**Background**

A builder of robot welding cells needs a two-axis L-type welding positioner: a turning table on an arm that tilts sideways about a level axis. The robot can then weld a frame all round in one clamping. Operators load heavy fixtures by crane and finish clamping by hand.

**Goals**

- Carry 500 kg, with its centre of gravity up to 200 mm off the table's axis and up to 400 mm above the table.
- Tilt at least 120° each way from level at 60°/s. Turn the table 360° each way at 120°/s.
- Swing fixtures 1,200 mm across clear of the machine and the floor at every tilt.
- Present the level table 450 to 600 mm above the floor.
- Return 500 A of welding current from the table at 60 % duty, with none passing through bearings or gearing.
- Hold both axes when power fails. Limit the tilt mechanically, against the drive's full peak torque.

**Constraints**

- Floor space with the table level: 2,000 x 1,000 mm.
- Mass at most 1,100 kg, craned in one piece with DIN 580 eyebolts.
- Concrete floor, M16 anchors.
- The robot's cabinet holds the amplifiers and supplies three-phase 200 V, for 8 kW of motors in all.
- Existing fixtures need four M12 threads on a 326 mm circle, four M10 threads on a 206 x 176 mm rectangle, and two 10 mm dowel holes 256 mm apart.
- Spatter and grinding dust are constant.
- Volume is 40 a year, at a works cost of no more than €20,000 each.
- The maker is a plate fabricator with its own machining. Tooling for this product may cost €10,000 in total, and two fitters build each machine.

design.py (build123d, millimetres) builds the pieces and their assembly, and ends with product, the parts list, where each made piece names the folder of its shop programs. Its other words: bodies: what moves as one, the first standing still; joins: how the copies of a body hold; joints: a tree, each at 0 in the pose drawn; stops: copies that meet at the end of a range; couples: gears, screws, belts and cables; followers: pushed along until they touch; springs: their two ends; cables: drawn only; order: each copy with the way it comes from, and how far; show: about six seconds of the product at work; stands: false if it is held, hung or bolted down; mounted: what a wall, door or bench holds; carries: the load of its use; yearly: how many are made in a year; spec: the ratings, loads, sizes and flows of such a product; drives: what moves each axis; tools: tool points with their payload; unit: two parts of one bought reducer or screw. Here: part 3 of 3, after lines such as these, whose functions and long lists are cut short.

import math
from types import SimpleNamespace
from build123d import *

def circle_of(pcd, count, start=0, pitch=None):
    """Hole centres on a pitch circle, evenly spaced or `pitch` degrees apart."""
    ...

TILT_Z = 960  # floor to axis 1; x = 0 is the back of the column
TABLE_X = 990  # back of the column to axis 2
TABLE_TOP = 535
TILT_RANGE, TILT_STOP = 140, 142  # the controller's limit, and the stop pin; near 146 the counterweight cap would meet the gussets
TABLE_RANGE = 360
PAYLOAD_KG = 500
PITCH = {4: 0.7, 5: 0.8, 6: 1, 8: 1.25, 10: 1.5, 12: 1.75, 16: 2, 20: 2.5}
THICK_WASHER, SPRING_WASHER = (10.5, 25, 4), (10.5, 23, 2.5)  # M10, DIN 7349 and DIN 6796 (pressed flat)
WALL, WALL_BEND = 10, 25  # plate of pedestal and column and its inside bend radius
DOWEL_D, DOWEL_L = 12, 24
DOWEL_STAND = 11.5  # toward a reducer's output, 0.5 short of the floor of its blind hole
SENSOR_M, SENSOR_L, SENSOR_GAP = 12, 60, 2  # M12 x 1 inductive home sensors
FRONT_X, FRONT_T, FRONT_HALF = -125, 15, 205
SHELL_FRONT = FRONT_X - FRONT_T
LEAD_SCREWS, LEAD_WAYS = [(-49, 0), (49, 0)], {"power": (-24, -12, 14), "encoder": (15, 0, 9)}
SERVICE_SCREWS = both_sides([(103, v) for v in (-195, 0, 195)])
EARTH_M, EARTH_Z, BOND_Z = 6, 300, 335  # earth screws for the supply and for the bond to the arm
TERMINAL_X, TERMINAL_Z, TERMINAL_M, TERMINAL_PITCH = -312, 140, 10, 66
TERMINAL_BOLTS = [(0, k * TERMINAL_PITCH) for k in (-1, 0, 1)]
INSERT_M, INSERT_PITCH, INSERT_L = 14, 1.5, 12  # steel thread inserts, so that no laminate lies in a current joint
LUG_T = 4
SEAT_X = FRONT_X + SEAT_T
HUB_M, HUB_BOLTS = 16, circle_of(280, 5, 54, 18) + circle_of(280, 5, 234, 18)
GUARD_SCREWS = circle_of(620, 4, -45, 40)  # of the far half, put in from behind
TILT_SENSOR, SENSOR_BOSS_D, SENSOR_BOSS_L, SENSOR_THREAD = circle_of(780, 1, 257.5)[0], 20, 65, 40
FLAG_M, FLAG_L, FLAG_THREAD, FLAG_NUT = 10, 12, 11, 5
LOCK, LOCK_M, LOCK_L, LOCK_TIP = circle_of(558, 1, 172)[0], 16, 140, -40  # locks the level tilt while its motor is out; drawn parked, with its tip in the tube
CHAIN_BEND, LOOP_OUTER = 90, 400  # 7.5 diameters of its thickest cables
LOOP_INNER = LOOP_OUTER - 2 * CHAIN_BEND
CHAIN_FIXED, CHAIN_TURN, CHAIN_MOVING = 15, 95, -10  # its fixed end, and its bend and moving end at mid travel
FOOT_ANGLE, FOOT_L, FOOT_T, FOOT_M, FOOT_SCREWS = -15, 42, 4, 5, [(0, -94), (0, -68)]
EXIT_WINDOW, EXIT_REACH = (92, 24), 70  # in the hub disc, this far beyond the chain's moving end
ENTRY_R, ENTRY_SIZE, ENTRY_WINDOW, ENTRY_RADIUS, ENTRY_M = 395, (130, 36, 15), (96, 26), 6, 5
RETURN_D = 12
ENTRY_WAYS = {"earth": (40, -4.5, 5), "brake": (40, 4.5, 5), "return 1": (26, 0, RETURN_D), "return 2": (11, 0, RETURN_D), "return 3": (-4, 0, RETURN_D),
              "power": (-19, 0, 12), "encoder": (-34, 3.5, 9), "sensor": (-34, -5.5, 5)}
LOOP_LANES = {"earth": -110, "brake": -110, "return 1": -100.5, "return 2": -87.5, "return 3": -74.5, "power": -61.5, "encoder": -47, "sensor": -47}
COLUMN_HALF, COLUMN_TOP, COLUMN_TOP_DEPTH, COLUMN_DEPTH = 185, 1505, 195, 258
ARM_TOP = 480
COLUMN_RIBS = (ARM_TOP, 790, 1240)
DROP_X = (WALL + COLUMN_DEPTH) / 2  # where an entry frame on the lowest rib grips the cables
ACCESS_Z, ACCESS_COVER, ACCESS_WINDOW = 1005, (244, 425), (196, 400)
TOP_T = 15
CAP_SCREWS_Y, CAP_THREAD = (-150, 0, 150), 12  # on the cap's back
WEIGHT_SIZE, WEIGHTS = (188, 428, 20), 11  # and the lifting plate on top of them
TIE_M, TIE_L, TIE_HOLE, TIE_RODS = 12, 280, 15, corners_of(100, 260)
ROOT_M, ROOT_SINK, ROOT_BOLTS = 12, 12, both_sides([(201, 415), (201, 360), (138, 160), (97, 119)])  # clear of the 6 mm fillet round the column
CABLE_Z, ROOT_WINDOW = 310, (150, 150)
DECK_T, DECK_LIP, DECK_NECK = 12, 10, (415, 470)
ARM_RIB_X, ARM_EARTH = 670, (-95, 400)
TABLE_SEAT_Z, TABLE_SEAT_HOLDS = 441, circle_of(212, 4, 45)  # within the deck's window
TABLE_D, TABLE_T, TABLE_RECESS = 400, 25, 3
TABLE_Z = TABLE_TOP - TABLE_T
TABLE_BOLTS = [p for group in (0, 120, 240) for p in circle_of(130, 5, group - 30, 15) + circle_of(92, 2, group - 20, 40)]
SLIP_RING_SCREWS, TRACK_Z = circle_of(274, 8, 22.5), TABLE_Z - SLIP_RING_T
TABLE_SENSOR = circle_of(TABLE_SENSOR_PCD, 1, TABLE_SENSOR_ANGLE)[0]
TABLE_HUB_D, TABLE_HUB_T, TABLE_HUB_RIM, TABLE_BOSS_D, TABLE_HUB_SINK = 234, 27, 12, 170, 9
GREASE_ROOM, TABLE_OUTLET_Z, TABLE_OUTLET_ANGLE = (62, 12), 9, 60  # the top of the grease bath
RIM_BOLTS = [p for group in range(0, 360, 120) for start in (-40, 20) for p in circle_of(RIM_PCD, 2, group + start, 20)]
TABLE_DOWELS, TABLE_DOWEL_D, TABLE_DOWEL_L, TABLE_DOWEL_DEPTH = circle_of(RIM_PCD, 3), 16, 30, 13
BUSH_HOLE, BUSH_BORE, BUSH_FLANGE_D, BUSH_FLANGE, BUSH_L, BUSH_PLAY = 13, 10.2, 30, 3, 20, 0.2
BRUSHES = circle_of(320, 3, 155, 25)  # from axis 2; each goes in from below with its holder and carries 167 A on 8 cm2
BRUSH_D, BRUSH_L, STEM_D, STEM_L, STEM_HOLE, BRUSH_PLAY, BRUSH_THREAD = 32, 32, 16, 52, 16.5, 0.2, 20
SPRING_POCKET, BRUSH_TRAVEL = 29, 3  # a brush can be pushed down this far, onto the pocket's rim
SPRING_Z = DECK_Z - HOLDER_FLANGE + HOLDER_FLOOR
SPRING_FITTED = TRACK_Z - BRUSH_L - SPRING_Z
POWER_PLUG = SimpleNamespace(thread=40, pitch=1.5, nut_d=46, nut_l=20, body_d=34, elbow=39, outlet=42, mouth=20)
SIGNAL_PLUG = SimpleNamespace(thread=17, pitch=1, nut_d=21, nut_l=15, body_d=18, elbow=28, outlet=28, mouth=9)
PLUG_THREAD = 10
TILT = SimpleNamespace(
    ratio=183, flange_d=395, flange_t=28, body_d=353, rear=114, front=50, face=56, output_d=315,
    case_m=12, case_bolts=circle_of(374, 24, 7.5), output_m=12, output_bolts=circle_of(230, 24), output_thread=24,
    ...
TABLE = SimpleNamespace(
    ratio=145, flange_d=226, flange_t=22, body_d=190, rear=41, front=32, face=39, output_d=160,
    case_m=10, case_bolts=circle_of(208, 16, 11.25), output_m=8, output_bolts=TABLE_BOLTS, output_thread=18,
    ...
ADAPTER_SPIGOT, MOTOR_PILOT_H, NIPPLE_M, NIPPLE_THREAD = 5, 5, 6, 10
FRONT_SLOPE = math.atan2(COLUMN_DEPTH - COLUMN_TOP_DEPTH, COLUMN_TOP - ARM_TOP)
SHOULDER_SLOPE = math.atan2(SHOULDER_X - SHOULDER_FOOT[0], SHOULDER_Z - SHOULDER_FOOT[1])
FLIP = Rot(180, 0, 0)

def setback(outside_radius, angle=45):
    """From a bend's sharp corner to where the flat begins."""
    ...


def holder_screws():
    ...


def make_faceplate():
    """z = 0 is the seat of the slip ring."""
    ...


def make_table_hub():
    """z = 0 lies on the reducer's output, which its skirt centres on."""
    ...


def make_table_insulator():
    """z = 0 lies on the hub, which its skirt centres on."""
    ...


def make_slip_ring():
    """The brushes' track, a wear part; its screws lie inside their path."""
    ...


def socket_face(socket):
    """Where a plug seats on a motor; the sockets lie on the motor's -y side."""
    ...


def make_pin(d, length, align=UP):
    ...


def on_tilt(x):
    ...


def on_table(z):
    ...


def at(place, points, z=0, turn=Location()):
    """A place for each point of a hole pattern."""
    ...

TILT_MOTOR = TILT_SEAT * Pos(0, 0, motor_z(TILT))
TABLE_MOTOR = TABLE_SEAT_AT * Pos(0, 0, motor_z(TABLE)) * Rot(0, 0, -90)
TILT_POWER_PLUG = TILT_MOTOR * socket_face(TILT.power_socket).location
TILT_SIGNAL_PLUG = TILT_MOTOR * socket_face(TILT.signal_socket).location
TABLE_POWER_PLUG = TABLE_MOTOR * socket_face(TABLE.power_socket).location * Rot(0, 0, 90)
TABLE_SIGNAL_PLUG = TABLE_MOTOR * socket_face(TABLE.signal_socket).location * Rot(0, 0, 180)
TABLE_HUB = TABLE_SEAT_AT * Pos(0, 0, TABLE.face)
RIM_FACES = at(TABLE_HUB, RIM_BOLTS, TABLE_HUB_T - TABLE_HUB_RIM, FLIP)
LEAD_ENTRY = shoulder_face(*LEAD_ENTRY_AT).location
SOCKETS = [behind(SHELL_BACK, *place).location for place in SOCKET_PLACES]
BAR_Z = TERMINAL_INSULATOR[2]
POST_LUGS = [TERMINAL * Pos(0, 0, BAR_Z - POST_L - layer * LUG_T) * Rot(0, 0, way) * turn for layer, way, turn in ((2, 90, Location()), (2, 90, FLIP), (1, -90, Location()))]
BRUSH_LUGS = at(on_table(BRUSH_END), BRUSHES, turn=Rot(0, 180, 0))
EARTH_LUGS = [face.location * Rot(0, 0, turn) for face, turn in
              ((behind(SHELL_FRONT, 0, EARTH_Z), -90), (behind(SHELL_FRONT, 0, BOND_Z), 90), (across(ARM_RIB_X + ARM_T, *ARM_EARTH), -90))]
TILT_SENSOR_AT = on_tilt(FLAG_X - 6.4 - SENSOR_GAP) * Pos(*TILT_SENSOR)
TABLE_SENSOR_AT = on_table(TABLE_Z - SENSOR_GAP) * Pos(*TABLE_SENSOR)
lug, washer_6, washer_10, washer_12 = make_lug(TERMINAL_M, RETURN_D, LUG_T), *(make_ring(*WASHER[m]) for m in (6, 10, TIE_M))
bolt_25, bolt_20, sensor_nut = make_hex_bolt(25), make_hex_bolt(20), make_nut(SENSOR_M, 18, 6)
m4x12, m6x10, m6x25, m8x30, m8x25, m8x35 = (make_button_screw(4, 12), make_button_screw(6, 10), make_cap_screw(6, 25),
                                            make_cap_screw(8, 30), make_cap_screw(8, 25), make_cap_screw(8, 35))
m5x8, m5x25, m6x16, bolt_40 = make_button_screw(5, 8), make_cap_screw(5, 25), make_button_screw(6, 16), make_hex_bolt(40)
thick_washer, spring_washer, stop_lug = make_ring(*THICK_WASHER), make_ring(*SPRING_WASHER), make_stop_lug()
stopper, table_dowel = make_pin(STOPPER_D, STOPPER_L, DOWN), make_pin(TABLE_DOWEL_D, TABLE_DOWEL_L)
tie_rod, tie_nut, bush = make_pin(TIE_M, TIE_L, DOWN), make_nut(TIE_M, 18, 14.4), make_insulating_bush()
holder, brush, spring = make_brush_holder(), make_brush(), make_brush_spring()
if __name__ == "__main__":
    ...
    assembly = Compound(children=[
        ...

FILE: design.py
        *[place * brush for place in at(on_table(TRACK_Z - BRUSH_L), BRUSHES)],  # Brush
        *[place * lug for place in BRUSH_LUGS],  # Brush lug
        *[place * Pos(0, 0, LUG_T) * bolt_20 for place in BRUSH_LUGS],  # Brush bolt
        TABLE_HUB * make_table_hub(),  # Table hub-1
        TABLE_HUB * Pos(*TABLE.dowel, -DOWEL_STAND) * make_pin(TABLE.dowel_d, DOWEL_L),  # Table hub dowel-1
        *[place * m8x35 for place in at(TABLE_HUB, TABLE_BOLTS, TABLE_HUB_T - TABLE_HUB_SINK)],  # Faceplate screw
        TABLE_HUB * Pos(0, 0, TABLE_HUB_T) * make_table_insulator(),  # Table insulator-1
        *[place * table_dowel for place in at(TABLE_HUB, TABLE_DOWELS, TABLE_HUB_T - TABLE_HUB_RIM)],  # Table dowel
        on_table(TABLE_Z) * make_faceplate(),  # Faceplate-1
        *[place * bush for place in RIM_FACES],  # Insulating bush
        *[place * Pos(0, 0, BUSH_FLANGE) * thick_washer for place in RIM_FACES],  # Rim washer
        *[place * Pos(0, 0, BUSH_FLANGE + THICK_WASHER[2]) * spring_washer for place in RIM_FACES],  # Rim spring washer
        *[place * Pos(0, 0, BUSH_FLANGE + THICK_WASHER[2] + SPRING_WASHER[2]) * bolt_40 for place in RIM_FACES],  # Rim bolt
        *[place * stopper for place in at(on_table(TABLE_TOP - 1), TABLE_BOLTS)],  # Insulating plug
        on_table(TRACK_Z) * make_slip_ring(),  # Slip ring-1
        *[place * m6x16 for place in at(on_table(TRACK_Z), SLIP_RING_SCREWS, turn=FLIP)],  # Slip ring screw
    ])


# ---------------------------------------------------------------- cables
def spot(place, x=0, y=0, z=0):
    return (place * Pos(x, y, z)).position


def plug_lead(place, plug, out, aside=0):
    """A straight piece of cable that ends in an elbow plug."""
    return [spot(place, plug.outlet + out, aside, plug.elbow), spot(place, plug.outlet - 6, aside, plug.elbow)]


def lug_lead(place, m, cable, out):
    """A straight piece of cable that ends in a lug's barrel."""
    return [spot(place, 5 * m + out, 0, cable / 2 + 1.5), spot(place, 4 * m, 0, cable / 2 + 1.5)]


def socket_lead(place, u, v, out):
    """A straight piece of cable that starts at the back of a socket."""
    return [spot(place, u, v, -WALL - 6), spot(place, u, v, -WALL - 6 - out)]


def run(body, corners, d):
    """A cable laid through corners, each bent to a little over three diameters."""
    points = [Vector(c) for c in corners]
    ways = [(b - a).normalized() for a, b in zip(points, points[1:])]
    laid = [(points[0], ways[0])]
    for corner, before, after in zip(points[1:], ways, ways[1:]):
        back = setback(3.2 * d, before.get_angle(after))
        laid += [(corner - before * back, before), (corner + after * back, after)] if back > 0.5 else [(corner, after)]
    return [[body, list(p), list(way)] for p, way in laid + [(points[-1], ways[-1])]]


def in_drum(body, lane, radius, angle, sense):
    """A point of the loop, `angle` degrees round from the bottom of the drum."""
    sin, cos = math.sin(math.radians(angle)), math.cos(math.radians(angle))
    return [body, [lane, radius * sin, TILT_Z - radius * cos], [0, sense * cos, sense * sin]]


def to_the_arm(name, start, end):
    """Up the pedestal, through the cable chain in the drum, down the column and along the arm."""
    (u, v, d), lane = ENTRY_WAYS[name], LOOP_LANES[name]
    outer, inner, riser, drop = LOOP_OUTER + v, LOOP_INNER - v, SHELL_FRONT - 125 + 3 * v - u / 2, 140 - u + 2 * v
    entry_z, mouth = TILT_Z - ENTRY_R - v, on_tilt(lane) * Rot(0, 0, CHAIN_FIXED)
    lead_in = (ENTRY_R + v - outer * math.cos(math.radians(CHAIN_FIXED))) / math.sin(math.radians(CHAIN_FIXED))
    up = [*start, (riser, u, entry_z - 150), (riser, u, entry_z), (lane, u, entry_z), spot(mouth, -lead_in, -outer), spot(mouth, 0, -outer)]
    tail, reach = on_tilt(lane) * Rot(0, 0, CHAIN_MOVING), EXIT_REACH + u - 2
    down = [spot(tail, 0, -inner), spot(tail, -reach, -inner), spot(tail, -reach, -inner, drop - lane),
            (DROP_X - v, -u, COLUMN_RIBS[0] + 60 + 3 * v), (DROP_X - v, -u, CABLE_Z - v), (ARM_RIB_X + 40, -u, CABLE_Z - v)]
    bend = on_tilt(lane) * Rot(0, 0, CHAIN_TURN) * Pos(0, -(outer + inner) / 2)
    turn = [["column", list(spot(place, 0, (inner - outer) / 2)), list(spot(place, 1) - spot(place))] for place in (bend * Rot(0, 0, a) for a in range(30, 180, 30))]
    return (run("pedestal", up, d) + [in_drum("pedestal", lane, outer, a, 1) for a in range(CHAIN_FIXED + 10, CHAIN_TURN + 1, 10)] + turn
            + [in_drum("column", lane, inner, a, -1) for a in range(CHAIN_TURN, CHAIN_MOVING, -15)] + run("column", down[:-1] + end(down[-1]), d))


def to_tilt_motor(name, start, place, plug, bow):
    """Out through the shoulder, and in a free bow to the motor, so that the plug can be drawn."""
    u, v, d = LEAD_WAYS[name]
    inside = spot(LEAD_ENTRY, u, v, -70)
    return run("pedestal", [*start, (inside.X, inside.Y, inside.Z - 200), inside, spot(LEAD_ENTRY, u, v, bow), *plug_lead(place, plug, 47)], d)


def from_post(k):
    lead = lug_lead(POST_LUGS[k], TERMINAL_M, RETURN_D, 45)[::-1]
    return lead if lead[1].Z > TERMINAL_Z else [*lead, (SHELL_FRONT - 80, 0, lead[1].Z), (SHELL_FRONT - 80, 0, TERMINAL_Z)]


def to_brush(k):
    lead = lug_lead(BRUSH_LUGS[k], TERMINAL_M, RETURN_D, 42)
    return lambda past: [(lead[0].X, past[1], past[2]), *lead]


def to_table_power(aside):
    """The motor's cable and the brake's share the plug's two-hole seal."""
    lead = plug_lead(TABLE_POWER_PLUG, POWER_PLUG, 0, aside)
    return lambda past: [(TABLE_X - 220, past[1], past[2]), (lead[0].X, lead[0].Y, past[2]), lead[1]]


def to_table_encoder(past):
    lead = plug_lead(TABLE_SIGNAL_PLUG, SIGNAL_PLUG, 32)
    return [(TABLE_X - 230, past[1], past[2]), (lead[0].X - 45, lead[0].Y, past[2] - 25), (lead[0].X - 45, lead[0].Y, lead[0].Z + 70), *lead]


def to_table_sensor(past):
    tail = spot(TABLE_SENSOR_AT, z=-SENSOR_L)
    return [(past[0] + 10, past[1], past[2]), (tail.X, tail.Y, past[2] + 30), tail]


def to_arm_earth(past):
    return [(past[0] + 5, past[1], past[2]), (past[0] + 5, ARM_EARTH[0], past[2]), *lug_lead(EARTH_LUGS[2], EARTH_M, 5, 20)]


def cable(d, finish, through):
    return {"d": d, "finish": finish, "through": through}


# ---------------------------------------------------------------- the product's words
def copies(name, count, first=1):
    return [f"{name}-{k}" for k in range(first, first + count)]


def ones(*names):
    return [f"{name}-1" for name in names]


def made(material, finish, *names):
    return {name: {"folder": name.lower().replace(" ", "_"), "material": material, "finish": finish, "threads": LOCKED_THREADS.get(name, [])} for name in names}


def threads(d, points, start, end, pitch=None, male=False):
    return [{"male": male, "d": d, "pitch": pitch or PITCH[d], "from": [u, v, start], "to": [u, v, end]} for u, v in points]


def socket_thread(socket, plug):
    face = socket_face(socket).location
    return [{"male": True, "d": plug.thread, "pitch": plug.pitch, "from": list(spot(face)), "to": list(spot(face, z=PLUG_THREAD))}]


def drive_pieces(axis, drive, motor, motor_grams, reducer, reducer_grams):
    """The parts of one bought motor and one bought reducer."""
    parts = {
        "motor stator": (motor, MOTOR_PAINT, []),
        "motor rotor": (motor, "steel", threads(drive.draw_m, [(0, 0)], drive.shaft_l, drive.shaft_l - 3 * drive.draw_m)),
        "motor brake": (motor, MOTOR_PAINT, socket_thread(drive.power_socket, POWER_PLUG)),
        "motor encoder": (motor, MOTOR_PAINT, socket_thread(drive.signal_socket, SIGNAL_PLUG)),
        "reducer case": (reducer, "blackened steel", threads(drive.adapter_m, [(u, -v) for u, v in drive.adapter_bolts], -drive.rear, 18 - drive.rear)),
        "reducer output": (reducer, "steel", threads(drive.output_m, drive.output_bolts, drive.face, drive.face - drive.output_thread)),
        "input gear": (reducer, "steel", [])}
    return {f"{axis} {part}": {"bought": unit, "material": "steel", "finish": finish, "grams": grams, "threads": tapped_holes}
            for (part, (unit, finish, tapped_holes)), grams in zip(parts.items(), motor_grams + reducer_grams)}


def put(names, way, travel):
    return {"put": names, "from": list(way), "travel": travel}


def welds(*seams):
    """Each seam: one copy, then all that it is welded to."""
    return [[seam[0], other, "weld"] for seam in seams for other in seam[1:]]


def drive_steps(axis, number, out):
    """On the bench: the adapter goes onto the reducer."""
    back = [-c for c in out]
    return {"group": f"{axis} gearbox", "steps": [
        {"put": ones(f"{axis} reducer case", f"{axis} reducer output")},
        put(ones(f"{axis} adapter seal"), back, 130), put(ones(f"{axis} motor adapter"), back, 140), put(copies(f"{axis} adapter screw", 8), back, 150),
        put([f"Grease nipple-{number}"], NX, 30), put(ones(f"{axis} motor seal"), back, 30)]}


def motor_steps(axis, out):
    """The motor goes in and comes out from behind, with the input gear on its shaft."""
    back = [-c for c in out]
    motor = {"group": f"{axis} motor", "steps": [
        {"put": ones(*(f"{axis} motor {part}" for part in ("stator", "rotor", "brake", "encoder")))},
        put(ones(f"{axis} input gear"), out, 90), put(ones(f"{axis} draw bolt"), out, 180)]}
    return [motor, put([f"@{axis} motor"], back, 260), put(copies(f"{axis} motor screw", 4), back, 260), put(ones(f"{axis} output seal"), out, 30)]


STEEL, DARK, GREY, MOTOR_PAINT = "structural steel S355", "#3b3d42 paint", "#8b8b8b paint", "#303236 paint"
X, Y, Z, NX, NY, NZ = (1, 0, 0), (0, 1, 0), (0, 0, 1), (-1, 0, 0), (0, -1, 0), (0, 0, -1)
FRONT_NORMAL = (math.cos(FRONT_SLOPE), 0, math.sin(FRONT_SLOPE))
SHOULDER_NORMAL = (-math.cos(SHOULDER_SLOPE), 0, math.sin(SHOULDER_SLOPE))
FOOT_NORMAL = (0, math.sin(math.radians(FOOT_ANGLE)), -math.cos(math.radians(FOOT_ANGLE)))
OUTLET_NORMAL = (*circle_of(2, 1, TABLE_OUTLET_ANGLE)[0], 0)
RIM_PARTS = ("Insulating bush", "Rim washer", "Rim spring washer", "Rim bolt")
SIDES = ones("Column side near", "Column side far")
RIBS = ones("Column rib low", "Column rib middle", "Column rib high")
BRUSH_AT = {k: (TABLE_X + x, y) for k, (x, y) in enumerate(BRUSHES, 1)}

SCREWS = {  # those of drives, hub, stop and arm are class 10.9, and go in with thread locker
    "ISO7380 M4x12": ["Socket screw"], "ISO7380 M5x8": ["Chain foot screw"], "ISO7380 M5x10": ["Service screw", "Access screw", "Cap screw"],
    "ISO7380 M6x10": ["Earth screw"], "ISO7380 M6x16": ["Slip ring screw"], "ISO7380 M6x20": ["Pointer screw"],
    "ISO4762 M5x20": ["Guard screw", "Holder screw", "Lead entry screw"], "ISO4762 M5x25": ["Entry screw"], "ISO4762 M6x20": ["Insulator screw"],
    "ISO4762 M6x25": ["Table adapter screw", "Chain ear screw"], "ISO4762 M8x25": ["Table motor screw"], "ISO4762 M8x30": ["Tilt adapter screw"],
    "ISO4762 M8x35": ["Faceplate screw"], "ISO4762 M8x90": ["Table draw bolt"], "ISO4762 M10x40": ["Table case screw"],
    "ISO4762 M10x160": ["Tilt draw bolt"], "ISO4762 M12x20": ["Arm screw"], "ISO4762 M12x30": ["Drive flange screw"],
    "ISO4762 M12x35": ["Tilt motor screw"], "ISO4762 M12x45": ["Tilt case screw"], "ISO4762 M16x35": ["Hub screw"],
    "ISO4762 M20x35": ["Stop screw"]}
STANDARD = {
    "ISO4017 M10x12": ["Home flag"], "ISO4017 M10x20": ["Brush bolt"], "ISO4017 M10x25": ["Terminal bolt"], "ISO4017 M10x30": ["Post bolt"],
    "ISO4017 M10x40": ["Rim bolt"], "ISO4017 M16x140": ["Locking screw"], "ISO4035 M16": ["Locking nut"],
    "ISO4035 M10": ["Flag nut"], "ISO4035 M12x1": ["Sensor nut"], "ISO7040 M12": ["Tie nut"], "ISO7089 M10": ["Terminal washer"],
    "ISO7089 M6": ["Insulator washer"], "ISO7089 M12": ["Tie washer"], "ROD M12x280": ["Tie rod"],
    "ISO2338 12x24": ["Hub dowel", "Arm dowel"], "ISO2338 8x24": ["Table hub dowel"],
    "ORING 246x3": ["Tilt adapter seal"], "ORING 190x3": ["Tilt output seal"], "ORING 130x3": ["Tilt motor seal"],
    "ORING 148x3": ["Table adapter seal"], "ORING 66x3": ["Table output seal"], "ORING 118x3": ["Table motor seal"]}
LOCKED_THREADS = {  # those that take a stud or an insert
    "Sensor boss": threads(SENSOR_M, [(0, 0)], SENSOR_BOSS_L, SENSOR_BOSS_L - SENSOR_THREAD, 1), "Arm deck": threads(SENSOR_M, [TABLE_SENSOR], 0, DECK_T, 1),
    "Terminal insulator": threads(INSERT_M, TERMINAL_BOLTS[::2], 0, BAR_Z, INSERT_PITCH),
    "Front plate": threads(LOCK_M, [LOCK], 0, FRONT_T),
    "Hub disc": threads(FLAG_M, [TILT_SENSOR], 0, FLAG_THREAD), "Column top": threads(TIE_M, TIE_RODS, 0, TOP_T)}
CHAIN = "energy chain with reverse bend, R90, 18 x 71 inside, with dividers and strain-relief ends"

product = {
    "name": "Two-axis L-type welding positioner, 500 kg",
    "yearly": 40,
    "pieces": {
        **made(STEEL, DARK, "Base plate", "Front plate", "Pedestal shell", "Head roof", "Head wall", "Shoulder", "Pedestal rib", "Gusset", "Bearing seat",
               "Sensor boss", "Lock tube", "Chain guide"),
        **made(STEEL, GREY, "Hub disc", "Loop shelf", "Column back", "Column side near", "Column side far", "Column front", "Column rib low", "Column rib middle",
               "Column rib high", "Column top", "Arm pad", "Arm flange", "Arm trough", "Arm nose", "Arm deck", "Arm rib", "Reducer seat", "Stop lug", "Chain rail"),
        **made(STEEL, "#c2c0bc nickel", "Faceplate"),
        **made(STEEL, "blackened steel", "Drive flange", "Table hub", "Stop pin"),
        **made("mild steel S235", "blackened steel", "Counterweight", "Lifting plate"),
        **made("steel DC01", DARK, "Service cover", "Access cover", "Cap hood", "Cap front", "Cap back"),
        **made("stainless steel 304", "stainless steel", "Guard back", "Guard band"),
        **made("steel C45", "blackened steel", "Tilt motor adapter", "Table motor adapter"),
        **made(STEEL, "zinc steel", "Zero pointer"),
        **made("aluminium 5052-H32", "#2e2f30 paint", "Name plate"),
        **made("copper", "copper", "Terminal bar", "Terminal post"),
        **made("phosphor bronze", "bronze", "Slip ring"),
        **made("phenolic laminate", "#35363a plastic", "Terminal insulator", "Table insulator", "Brush holder"),
        **made("spring steel", "steel", "Brush spring"),
        **{name: {"bought": size, "finish": "blackened steel"} for size, names in SCREWS.items() for name in names},
        **{name: {"bought": size} for size, names in STANDARD.items() for name in names},
        **drive_pieces("Tilt", TILT, "AC servo motor 200 V 5 kW 23.9 Nm, 176 flange, with oil seal, thermal protector, 24 V brake and absolute encoder", [14000, 6000, 4500, 1500],
                       "cycloidal reducer 183:1, 7000 Nm, with rear cover and angular-contact main bearings for 15000 Nm", [38000, 62000, 2000]),
        **drive_pieces("Table", TABLE, "AC servo motor 200 V 3 kW 14.3 Nm, 130 flange, with oil seal, thermal protector, 24 V brake and absolute encoder", [6500, 3000, 2300, 600],
                       "cycloidal reducer 145:1, 1225 Nm, with angular-contact main bearings", [6200, 7000, 700]),
        "Chain fixed run": {"bought": CHAIN, "material": "PA6", "finish": "black plastic", "grams": 550},
        "Chain moving run": {"bought": CHAIN, "material": "PA6", "finish": "black plastic", "grams": 450},
        "Stop buffer": {"bought": "polyurethane sleeve 39 x 52 x 25, 90 Shore A", "material": "TPU", "finish": "black rubber", "grams": 26},
        "Brush": {"bought": "copper-graphite earthing brush 32 mm, 200 A, with M10 stem", "material": "copper", "finish": "copper", "grams": 210,
                  "threads": threads(TERMINAL_M, [(0, 0)], -STEM_L, BRUSH_THREAD - STEM_L)},
        "Power socket": {"bought": "bulkhead socket size 10B, coded, 690 V 63 A, for one motor, its brake and earth",
                         "material": "aluminium", "finish": "#b9b6b2 paint", "grams": 190},
        "Signal socket": {"bought": "bulkhead socket size 10B, keyed, 42 poles, for encoders and sensors",
                          "material": "aluminium", "finish": "#b9b6b2 paint", "grams": 170},
        "Power plug": {"bought": "keyed elbow plug M40, 630 V 70 A", "material": "zinc", "finish": "black paint", "grams": 420,
                       "threads": threads(POWER_PLUG.thread, [(0, 0)], 0, PLUG_THREAD + 1, POWER_PLUG.pitch)},
        "Encoder plug": {"bought": "keyed elbow plug M17, 12 poles", "material": "zinc", "finish": "black paint", "grams": 80,
                         "threads": threads(SIGNAL_PLUG.thread, [(0, 0)], 0, PLUG_THREAD + 1, SIGNAL_PLUG.pitch)},
        "Home sensor": {"bought": "inductive sensor M12 x 1, 24 V, 4 mm", "material": "brass", "finish": "nickel", "grams": 30,
                        "threads": threads(SENSOR_M, [(0, 0)], 0, -SENSOR_L, 1, True)},
        "Cable entry": {"bought": "split cable entry frame with eight strain-relief inserts", "material": "PA6", "finish": "black plastic", "grams": 80},
        "Lead entry": {"bought": "split cable entry frame with two strain-relief inserts", "material": "PA6", "finish": "black plastic", "grams": 110},
        **{name: {"bought": "cable lug 35 mm2 M10", "material": "copper", "finish": "tin", "grams": 40} for name in ("Post lug", "Brush lug")},
        "Terminal insert": {"bought": "thread insert M10, M14 x 1.5 outside, 12 long", "material": "steel", "finish": "zinc steel", "grams": 7,
                            "threads": threads(TERMINAL_M, [(0, 0)], INSERT_L, 0) + threads(INSERT_M, [(0, 0)], INSERT_L, 0, INSERT_PITCH, True)},
        "Insulating bush": {"bought": "flanged insulating bush M10, glass-epoxy G11", "material": "glass-epoxy", "finish": "#35363a plastic", "grams": 5},
        "Insulating plug": {"bought": "silicone plug for a 15 mm hole, 28 long", "material": "silicone", "finish": "#35363a rubber", "grams": 6},
        "Rim washer": {"bought": "thick washer DIN 7349 M10", "material": "steel", "finish": "zinc steel", "grams": 13},
        **{name: {"bought": "conical spring washer DIN 6796 M10", "material": "spring steel", "finish": "blackened steel", "grams": 6}
           for name in ("Rim spring washer", "Post washer")},
        "Earth lug": {"bought": "cable lug 6 mm2 M6", "material": "copper", "finish": "tin", "grams": 5},
        **{name: {"bought": size, "material": "steel", "finish": "zinc steel", "grams": 3, "threads": threads(NIPPLE_M, [(0, 0)], 0, -6, male=True)}
           for name, size in (("Grease nipple", "grease nipple DIN 71412 M6"), ("Relief valve", "grease relief valve M6, opens at 0.2 bar"))},
        "Output dowel": {"bought": "diamond locating pin 12 x 24, hardened, with a round p6 press shank", "material": "steel", "finish": "steel", "grams": 17},
        "Table dowel": {"bought": "glass-epoxy dowel 16 x 30", "material": "glass-epoxy", "finish": "#6f7560 plastic", "grams": 11},
    },
    "bodies": {
        "pedestal": ["Base plate-1"],
        "column": [
            *ones("Tilt reducer output", "Tilt output seal", "Chain moving run", "Lifting plate", "Drive flange", "Output dowel", "Hub dowel", "Home flag", "Flag nut",
                  "Hub disc", "Loop shelf", "Chain rail", "Column back", "Column front", "Column top", "Arm pad", "Access cover", "Cap hood", "Cap front", "Cap back",
                  "Arm flange", "Arm trough", "Arm nose", "Arm deck", "Arm rib", "Reducer seat", "Zero pointer", "Table reducer case", "Table adapter seal",
                  "Table motor adapter", "Table motor seal", "Table motor stator", "Table motor brake", "Table motor encoder"),
            *SIDES, *RIBS, "Home sensor-2", "Sensor nut-2", "Earth lug-3", "Earth screw-3", "Grease nipple-2", "Relief valve-1", "Power plug-2", "Encoder plug-2",
            *copies("Cable entry", 2, 2), *copies("Entry screw", 4, 3), *copies("Counterweight", WEIGHTS), *copies("Holder screw", len(holder_screws())),
            *copies("Drive flange screw", len(TILT.output_bolts)), *copies("Hub screw", len(HUB_BOLTS)), *copies("Arm screw", len(ROOT_BOLTS)),
            *copies("Table case screw", len(TABLE.case_bolts)), *copies("Table adapter screw", len(TABLE.adapter_bolts)), *copies("Cap screw", len(CAP_SCREWS_Y)),
            *(copy for name in ("Access screw", "Tie rod", "Tie washer", "Tie nut", "Table motor screw") for copy in copies(name, 4)),
            *(copy for name in ("Arm dowel", "Pointer screw", "Stop lug", "Chain foot screw") for copy in copies(name, 2)),
            *copies("Brush holder", len(BRUSHES)), *copies("Brush spring", len(BRUSHES))],
        "table": [*ones("Table reducer output", "Table output seal", "Table hub", "Table hub dowel", "Table insulator", "Faceplate", "Slip ring"), "Relief valve-2",
                  *copies("Table dowel", len(TABLE_DOWELS)), *copies("Slip ring screw", len(SLIP_RING_SCREWS)),
                  *(copy for name in RIM_PARTS for copy in copies(name, len(RIM_BOLTS))),
                  *copies("Faceplate screw", len(TABLE_BOLTS)), *copies("Insulating plug", len(TABLE_BOLTS))],
        "tilt rotor": ones("Tilt motor rotor", "Tilt input gear", "Tilt draw bolt"),
        "table rotor": ones("Table motor rotor", "Table input gear", "Table draw bolt"),
        **{f"brush {k}": [f"Brush-{k}", f"Brush lug-{k}", f"Brush bolt-{k}"] for k in BRUSH_AT},
    },
    "joins": [
        # MAG fillet welds. Pedestal, column and arm are stress relieved at 600 C and then machined whole in fixtures, by holes that stay open
        *welds(ones("Front plate", "Base plate", "Bearing seat", "Sensor boss", "Lock tube", "Pedestal shell", "Head roof"),
               ones("Pedestal shell", "Base plate", "Head roof", "Head wall", "Shoulder"), ones("Head wall", "Head roof", "Shoulder"),
               *([rib, "Front plate-1", "Pedestal shell-1"] for rib in copies("Pedestal rib", 2)),
               *([gusset, "Front plate-1", "Base plate-1"] for gusset in copies("Gusset", 2)),
               ones("Column back", "Hub disc") + SIDES + RIBS, SIDES, ["Hub disc-1", *copies("Stop lug", 2)],
               *([side, *RIBS, *ones("Hub disc", "Column front", "Column top", "Arm pad")] for side in SIDES),
               ones("Column top", "Column back", "Column front"), ones("Column rib low", "Column front", "Arm pad"),
               ones("Arm deck", "Arm flange", "Arm trough", "Arm nose"), ones("Arm nose", "Reducer seat"),
               ones("Arm trough", "Arm flange", "Arm nose", "Reducer seat", "Arm rib")),
        # TIG stitches on thin sheet
        *welds(*([f"Guard band-{k}", f"Guard back-{k}"] for k in (1, 2)), ones("Hub disc", "Loop shelf", "Chain rail"), ones("Chain guide", "Front plate"),
               ones("Cap hood", "Cap front", "Cap back")),
        ["Name plate-1", "Pedestal shell-1", "glue"], ["Stop buffer-1", "Stop pin-1", "press"],
        *([plug, "Faceplate-1", "press"] for plug in copies("Insulating plug", len(TABLE_BOLTS))),
        # Those at the reducers go into flange and hub on the bench and slide into the outputs, so that no press loads a main bearing
        ["Output dowel-1", "Drive flange-1", "press"], ["Hub dowel-1", "Drive flange-1", "press"], ["Table hub dowel-1", "Table hub-1", "press"],
        *([dowel, "Arm pad-1", "press"] for dowel in copies("Arm dowel", 2)),
        *([dowel, "Faceplate-1", "glue"] for dowel in copies("Table dowel", len(TABLE_DOWELS))),
    ],
    "joints": [
        {"name": "tilt", "type": "hinge", "on": "pedestal", "moves": "column", "at": [SEAT_X, 0, TILT_Z], "axis": X, "range": [-TILT_RANGE, TILT_RANGE]},
        {"name": "rotation", "type": "hinge", "on": "column", "moves": "table", "at": [TABLE_X, 0, TABLE_SEAT_Z], "axis": Z, "range": [-TABLE_RANGE, TABLE_RANGE]},
        {"name": "tilt motor", "type": "hinge", "on": "pedestal", "moves": "tilt rotor", "at": list(spot(TILT_MOTOR)), "axis": X},
        {"name": "table motor", "type": "hinge", "on": "column", "moves": "table rotor", "at": list(spot(TABLE_MOTOR)), "axis": Z},
        # A brush is round and only its cable keeps it from turning; it also follows its wear upward
        *({"name": f"brush {k}", "type": "slide", "on": "column", "moves": f"brush {k}", "at": [x, y, ARM_TOP], "axis": Z, "range": [-BRUSH_TRAVEL, 0]}
          for k, (x, y) in BRUSH_AT.items()),
    ],
    "stops": [{"joint": f"brush {k}", "at": end, "between": [f"Brush-{k}", other]}
              for k in BRUSH_AT for end, other in ((-BRUSH_TRAVEL, f"Brush holder-{k}"), (0, "Slip ring-1"))],
    "followers": [{"joint": f"brush {k}", "between": [f"Brush-{k}", "Slip ring-1"], "toward": 1} for k in BRUSH_AT],
    "springs": [{"copy": f"Brush spring-{k}", "from": ["column", [x, y, SPRING_Z]], "to": [f"brush {k}", [x, y, SPRING_Z + SPRING_FITTED]]}
                for k, (x, y) in BRUSH_AT.items()],
    "couples": [
        {"follows": "tilt motor", "drive": "tilt", "ratio": TILT.ratio, "between": ["Tilt input gear-1", "Tilt reducer output-1"], "unit": True},
        {"follows": "table motor", "drive": "rotation", "ratio": TABLE.ratio, "between": ["Table input gear-1", "Table reducer output-1"], "unit": True},
    ],
    # The motors give 23.9 Nm x 183 x 0.8 = 3,500 Nm and 14.3 Nm x 145 x 0.8 = 1,660 Nm; the amplifiers' current limits set the peaks.
    "drives": [
        {"joint": "tilt", "by": ["Tilt motor stator-1", "Tilt motor rotor-1"], "rated": 3136, "peak": 7840, "speed": 60, "brake": True},
        {"joint": "rotation", "by": ["Table motor stator-1", "Table motor rotor-1"], "rated": 1225, "peak": 3060, "speed": 120, "brake": True},
    ],
    "tools": [{"on": "Faceplate-1", "at": [TABLE_X, 0, TABLE_TOP], "payload_kg": PAYLOAD_KG}],
    # All supplies come from the robot's cabinet, which holds the amplifiers, the brake outputs and the two-channel stop circuit;
    # a stop removes torque and drops both brakes, and each amplifier trips on overload or on its motor's thermal protector, which the encoder reports.
    # The cell's fence guards the moving links.
    #   3 x 200 V, 22 A (50 A limit), amplifier 1   power socket 1 (63 A) -> plug (70 A) -> tilt motor, 4 x 4 mm2, with the pair for its brake (24 V, 1.4 A)
    #   3 x 200 V, 17 A (32 A limit), amplifier 2   power socket 2 (63 A) -> plug (70 A) -> table motor, 4 x 4 mm2; its brake (24 V, 0.9 A) by 2 x 0.75 mm2
    #   5 V, 0.2 A each, amplifiers 1 and 2         signal socket -> tilt encoder and table encoder, 4 screened pairs each
    #   24 V, 20 mA each, two cabinet inputs        signal socket -> tilt and table home sensors, 3 x 0.34 mm2 each
    #   protective earth                            power socket -> pedestal -> arm, 6 mm2 on screws of their own; to both motors in their power cables
    #   welding return, 500 A at 60 % duty          terminal bar -> post -> three 35 mm2 cables -> three brushes -> slip ring -> faceplate
    # All eight cables to the arm are chain grade, rated for 7.5 diameters, and are clamped at both ends of the chain, whose crossbars open.
    "cables": [
        cable(LEAD_WAYS["power"][2], "black rubber", to_tilt_motor("power", socket_lead(SOCKETS[0], -12, 4, 75), TILT_POWER_PLUG, POWER_PLUG, 62)),
        cable(LEAD_WAYS["encoder"][2], "black rubber", to_tilt_motor("encoder", socket_lead(SOCKETS[2], -16, 6, 50), TILT_SIGNAL_PLUG, SIGNAL_PLUG, 75)),
        cable(5, "black rubber", run("pedestal", [*socket_lead(SOCKETS[2], 20, 6, 50), spot(TILT_SENSOR_AT, z=-SENSOR_L - 210), spot(TILT_SENSOR_AT, z=-SENSOR_L)], 5)),
        cable(5, "green plastic", run("pedestal", [*socket_lead(SOCKETS[0], -26, -10, 230), *lug_lead(EARTH_LUGS[0], EARTH_M, 5, 40)], 5)),
        *(cable(ENTRY_WAYS[name][2], finish, to_the_arm(name, start, end)) for name, finish, start, end in [
            ("earth", "green plastic", lug_lead(EARTH_LUGS[1], EARTH_M, 5, 25)[::-1], to_arm_earth),
            ("power", "black rubber", socket_lead(SOCKETS[1], 16, 0, 120), to_table_power(3)),
            ("brake", "black rubber", socket_lead(SOCKETS[1], -10, 0, 185), to_table_power(-6.5)),
            ("encoder", "black rubber", socket_lead(SOCKETS[2], -4, -7, 150), to_table_encoder),
            ("sensor", "black rubber", socket_lead(SOCKETS[2], 10, -7, 110), to_table_sensor),
            *((f"return {k + 1}", "black rubber", from_post(lug), to_brush(2 - k)) for k, lug in enumerate((1, 0, 2)))]),
    ],
    "order": [
        # pedestal weldment
        {"put": ["Base plate-1"]}, put(ones("Front plate"), Z, 50), put(copies("Gusset", 2), X, 50), put(ones("Bearing seat", "Sensor boss", "Lock tube"), X, 80),
        put(ones("Pedestal shell"), NX, 400), put(copies("Pedestal rib", 2)[:1], Z, 600), put(copies("Pedestal rib", 2)[1:], Z, 300),
        put(ones("Head wall"), Z, 250), put(ones("Shoulder"), Z, 500), put(ones("Head roof"), Z, 300), put(ones("Chain guide"), X, 100),
        # its fittings
        put(ones("Name plate"), NY, 20), put([*copies("Power socket", 2), "Signal socket-1"], NX, 40), put(copies("Socket screw", 12), NX, 50),
        put(copies("Earth lug", 2), NX, 350), put(copies("Earth screw", 2), NX, 350), put(["Cable entry-1"], NX, 350), put(copies("Entry screw", 2), NX, 350),
        put(ones("Lead entry"), SHOULDER_NORMAL, 30), put(copies("Lead entry screw", 2), SHOULDER_NORMAL, 40),
        {"group": "terminal", "steps": [
            {"put": ["Terminal insulator-1"]}, put(copies("Terminal insert", 2), NY, 30), put(ones("Terminal post"), NY, 70), put(ones("Terminal bar"), NY, 30),
            put(copies("Terminal washer", 3), NY, 20), put(copies("Terminal bolt", 3), NY, 40),
            *(put([copy], Y, 40) for copy in ("Post lug-3", "Post lug-1", "Post lug-2", "Post washer-1", "Post bolt-1"))]},
        put(["@terminal"], NY, 80), put(copies("Insulator washer", 2), NY, 30), put(copies("Insulator screw", 2), NY, 30),
        put(["Home sensor-1"], X, 60), put(["Sensor nut-1"], X, 40),
        put(ones("Stop pin"), X, 30), put(ones("Stop screw"), NX, 350), put(ones("Stop buffer"), X, 40),
        put(ones("Locking nut"), NX, 30), put(ones("Locking screw"), NX, 150),
        # tilt joint
        drive_steps("Tilt", 1, X), put(["@Tilt gearbox"], X, 300), put(copies("Tilt case screw", len(TILT.case_bolts)), X, 100),
        *motor_steps("Tilt", X), put(["Power plug-1", "Encoder plug-1"], NZ, 15),
        {"group": "drive flange", "steps": [{"put": ["Drive flange-1"]}, put(ones("Output dowel"), NX, 30), put(ones("Hub dowel"), X, 30)]},
        put(["@drive flange"], X, 60), put(copies("Drive flange screw", len(TILT.output_bolts)), X, 70),
        put(ones("Relief valve"), X, 40), put(ones("Chain fixed run", "Chain moving run"), X, 130), put(copies("Chain ear screw", 2), X, 120),
        # column weldment
        {"group": "column", "steps": [
            {"put": ["Column back-1"]}, put(ones("Hub disc"), NX, 50), put(["Loop shelf-1", *copies("Stop lug", 2)], NX, 50), put(ones("Chain rail"), NX, 110),
            *(put([rib], X, 50) for rib in RIBS), put(SIDES[:1], NY, 250), put(SIDES[1:], Y, 250),
            put(ones("Column top"), Z, 50), put(ones("Arm pad"), X, 50), put(ones("Column front"), X, 100),
            put(copies("Arm dowel", 2), X, 30), put(ones("Flag nut"), NX, 20), put(ones("Home flag"), NX, 30)]},
        put(["@column"], X, 500), put(copies("Hub screw", len(HUB_BOLTS)), X, 300), put(copies("Chain foot screw", 2), FOOT_NORMAL, 250),
        # arm, built on the bench
        {"group": "arm", "steps": [
            {"put": ["Arm trough-1"]}, put(ones("Arm flange"), NX, 50), put(ones("Arm rib"), Z, 350), put(ones("Reducer seat"), Z, 50), put(ones("Arm nose"), X, 120),
            put(ones("Arm deck"), Z, 50), {"put": ["Cable entry-2"], "path": [[100, 0, 0], [0, 0, -200]]}, put(copies("Entry screw", 2, 3), X, 500),
            *({"put": [copy], "path": [[100, 0, 0], [0, -ARM_EARTH[0], 0], [0, 0, -300]]} for copy in ("Earth lug-3", "Earth screw-3")),
            put(["Home sensor-2"], Z, 70), {"put": ["Sensor nut-2"], "path": [[0, 0, -70], [0, -TABLE_SENSOR[1], 0], [0, 0, -300]]},
            put(ones("Zero pointer"), Z, 30), put(copies("Pointer screw", 2), Z, 50),
            drive_steps("Table", 2, Z), put(["@Table gearbox"], Z, 220), put(copies("Table case screw", len(TABLE.case_bolts)), Z, 80),
            *motor_steps("Table", Z), put(["Power plug-2", "Encoder plug-2"], NX, 15),
            {"group": "faceplate", "steps": [
                {"put": ["Faceplate-1"]}, put(copies("Table dowel", len(TABLE_DOWELS)), NZ, 30), put(ones("Table insulator"), NZ, 30), put(ones("Table hub"), NZ, 30),
                put(["Relief valve-2"], OUTLET_NORMAL, 50), *(put(copies(name, len(RIM_BOLTS)), NZ, 50) for name in RIM_PARTS),
                put(ones("Table hub dowel"), NZ, 30), put(ones("Slip ring"), NZ, 40), put(copies("Slip ring screw", len(SLIP_RING_SCREWS)), NZ, 40)]},
            put(["@faceplate"], Z, 70),
            put(copies("Faceplate screw", len(TABLE_BOLTS)), Z, 80), put(copies("Insulating plug", len(TABLE_BOLTS)), Z, 40),
            *({"group": f"brush {k}", "steps": [{"put": [f"Brush holder-{k}"]}, put([f"Brush spring-{k}"], Z, 80), put([f"Brush-{k}"], Z, 100),
                                                put([f"Brush lug-{k}"], NZ, 20), put([f"Brush bolt-{k}"], NZ, 30)]} for k in BRUSH_AT),
            *({"put": [f"@brush {k}"], "path": [[0, 0, -80], [-50, -BRUSH_AT[k][1], 0], [0, 0, -300]]} for k in (1, 3, 2)),
            put(copies("Holder screw", len(holder_screws())), NZ, 50)]},
        put(["@arm"], X, 100), put(copies("Arm screw", len(ROOT_BOLTS)), X, 50),
        # through the access opening, round the cables
        *({"put": names, "path": [[0, 0, ACCESS_Z - COLUMN_RIBS[0]], [COLUMN_DEPTH, 0, 0]]} for names in (["Cable entry-3"], copies("Entry screw", 2, 5))),
        # counterweight and covers
        put(copies("Tie rod", 4), Z, 40), *(put([plate], Z, 280) for plate in (*copies("Counterweight", WEIGHTS), "Lifting plate-1")),
        put(copies("Tie washer", 4), Z, 40), put(copies("Tie nut", 4), Z, 40),
        {"group": "cap", "steps": [{"put": ["Cap hood-1"]}, put(ones("Cap front"), X, 20), put(ones("Cap back"), NX, 20)]},
        put(["@cap"], Z, 300), put(copies("Cap screw", len(CAP_SCREWS_Y)), NX, 30),
        *({"group": f"guard {k}", "steps": [{"put": [f"Guard back-{k}"]}, put([f"Guard band-{k}"], X, 140)]} for k in (1, 2)),
        put(["@guard 1"], Y, 450), put(["@guard 2"], NY, 450), put(copies("Guard screw", 2 * len(GUARD_SCREWS)), NX, 30),
        put(ones("Access cover"), FRONT_NORMAL, 30), put(copies("Access screw", 4), FRONT_NORMAL, 30),
        put(ones("Service cover"), NX, 30), put(copies("Service screw", len(SERVICE_SCREWS)), NX, 30),
    ],
    "show": [
        {"move": {"tilt": 45, "rotation": -60}, "seconds": 0.8},
        {"move": {"rotation": 120}, "seconds": 1.5, "steady": True},
        {"move": {"tilt": -95, "rotation": 300}, "seconds": 2.4},
        {"move": {"tilt": 0, "rotation": 120}, "seconds": 1.6},
    ],
    "carries": [{"on": ["Faceplate-1"], "newtons": round(PAYLOAD_KG * 9.81)}],
    "stands": False,
    "mounted": ["Base plate-1"],  # by eight M16 floor anchors, which belong to the site
    "spec": {"grams": 900000, "volts": 200, "watts": 8000,
             "loads": [{"on": "Faceplate-1", "newtons": round(PAYLOAD_KG * 9.81), "way": Y, "at": [TABLE_X + TABLE_D / 2, 0, TABLE_TOP]}]},
}
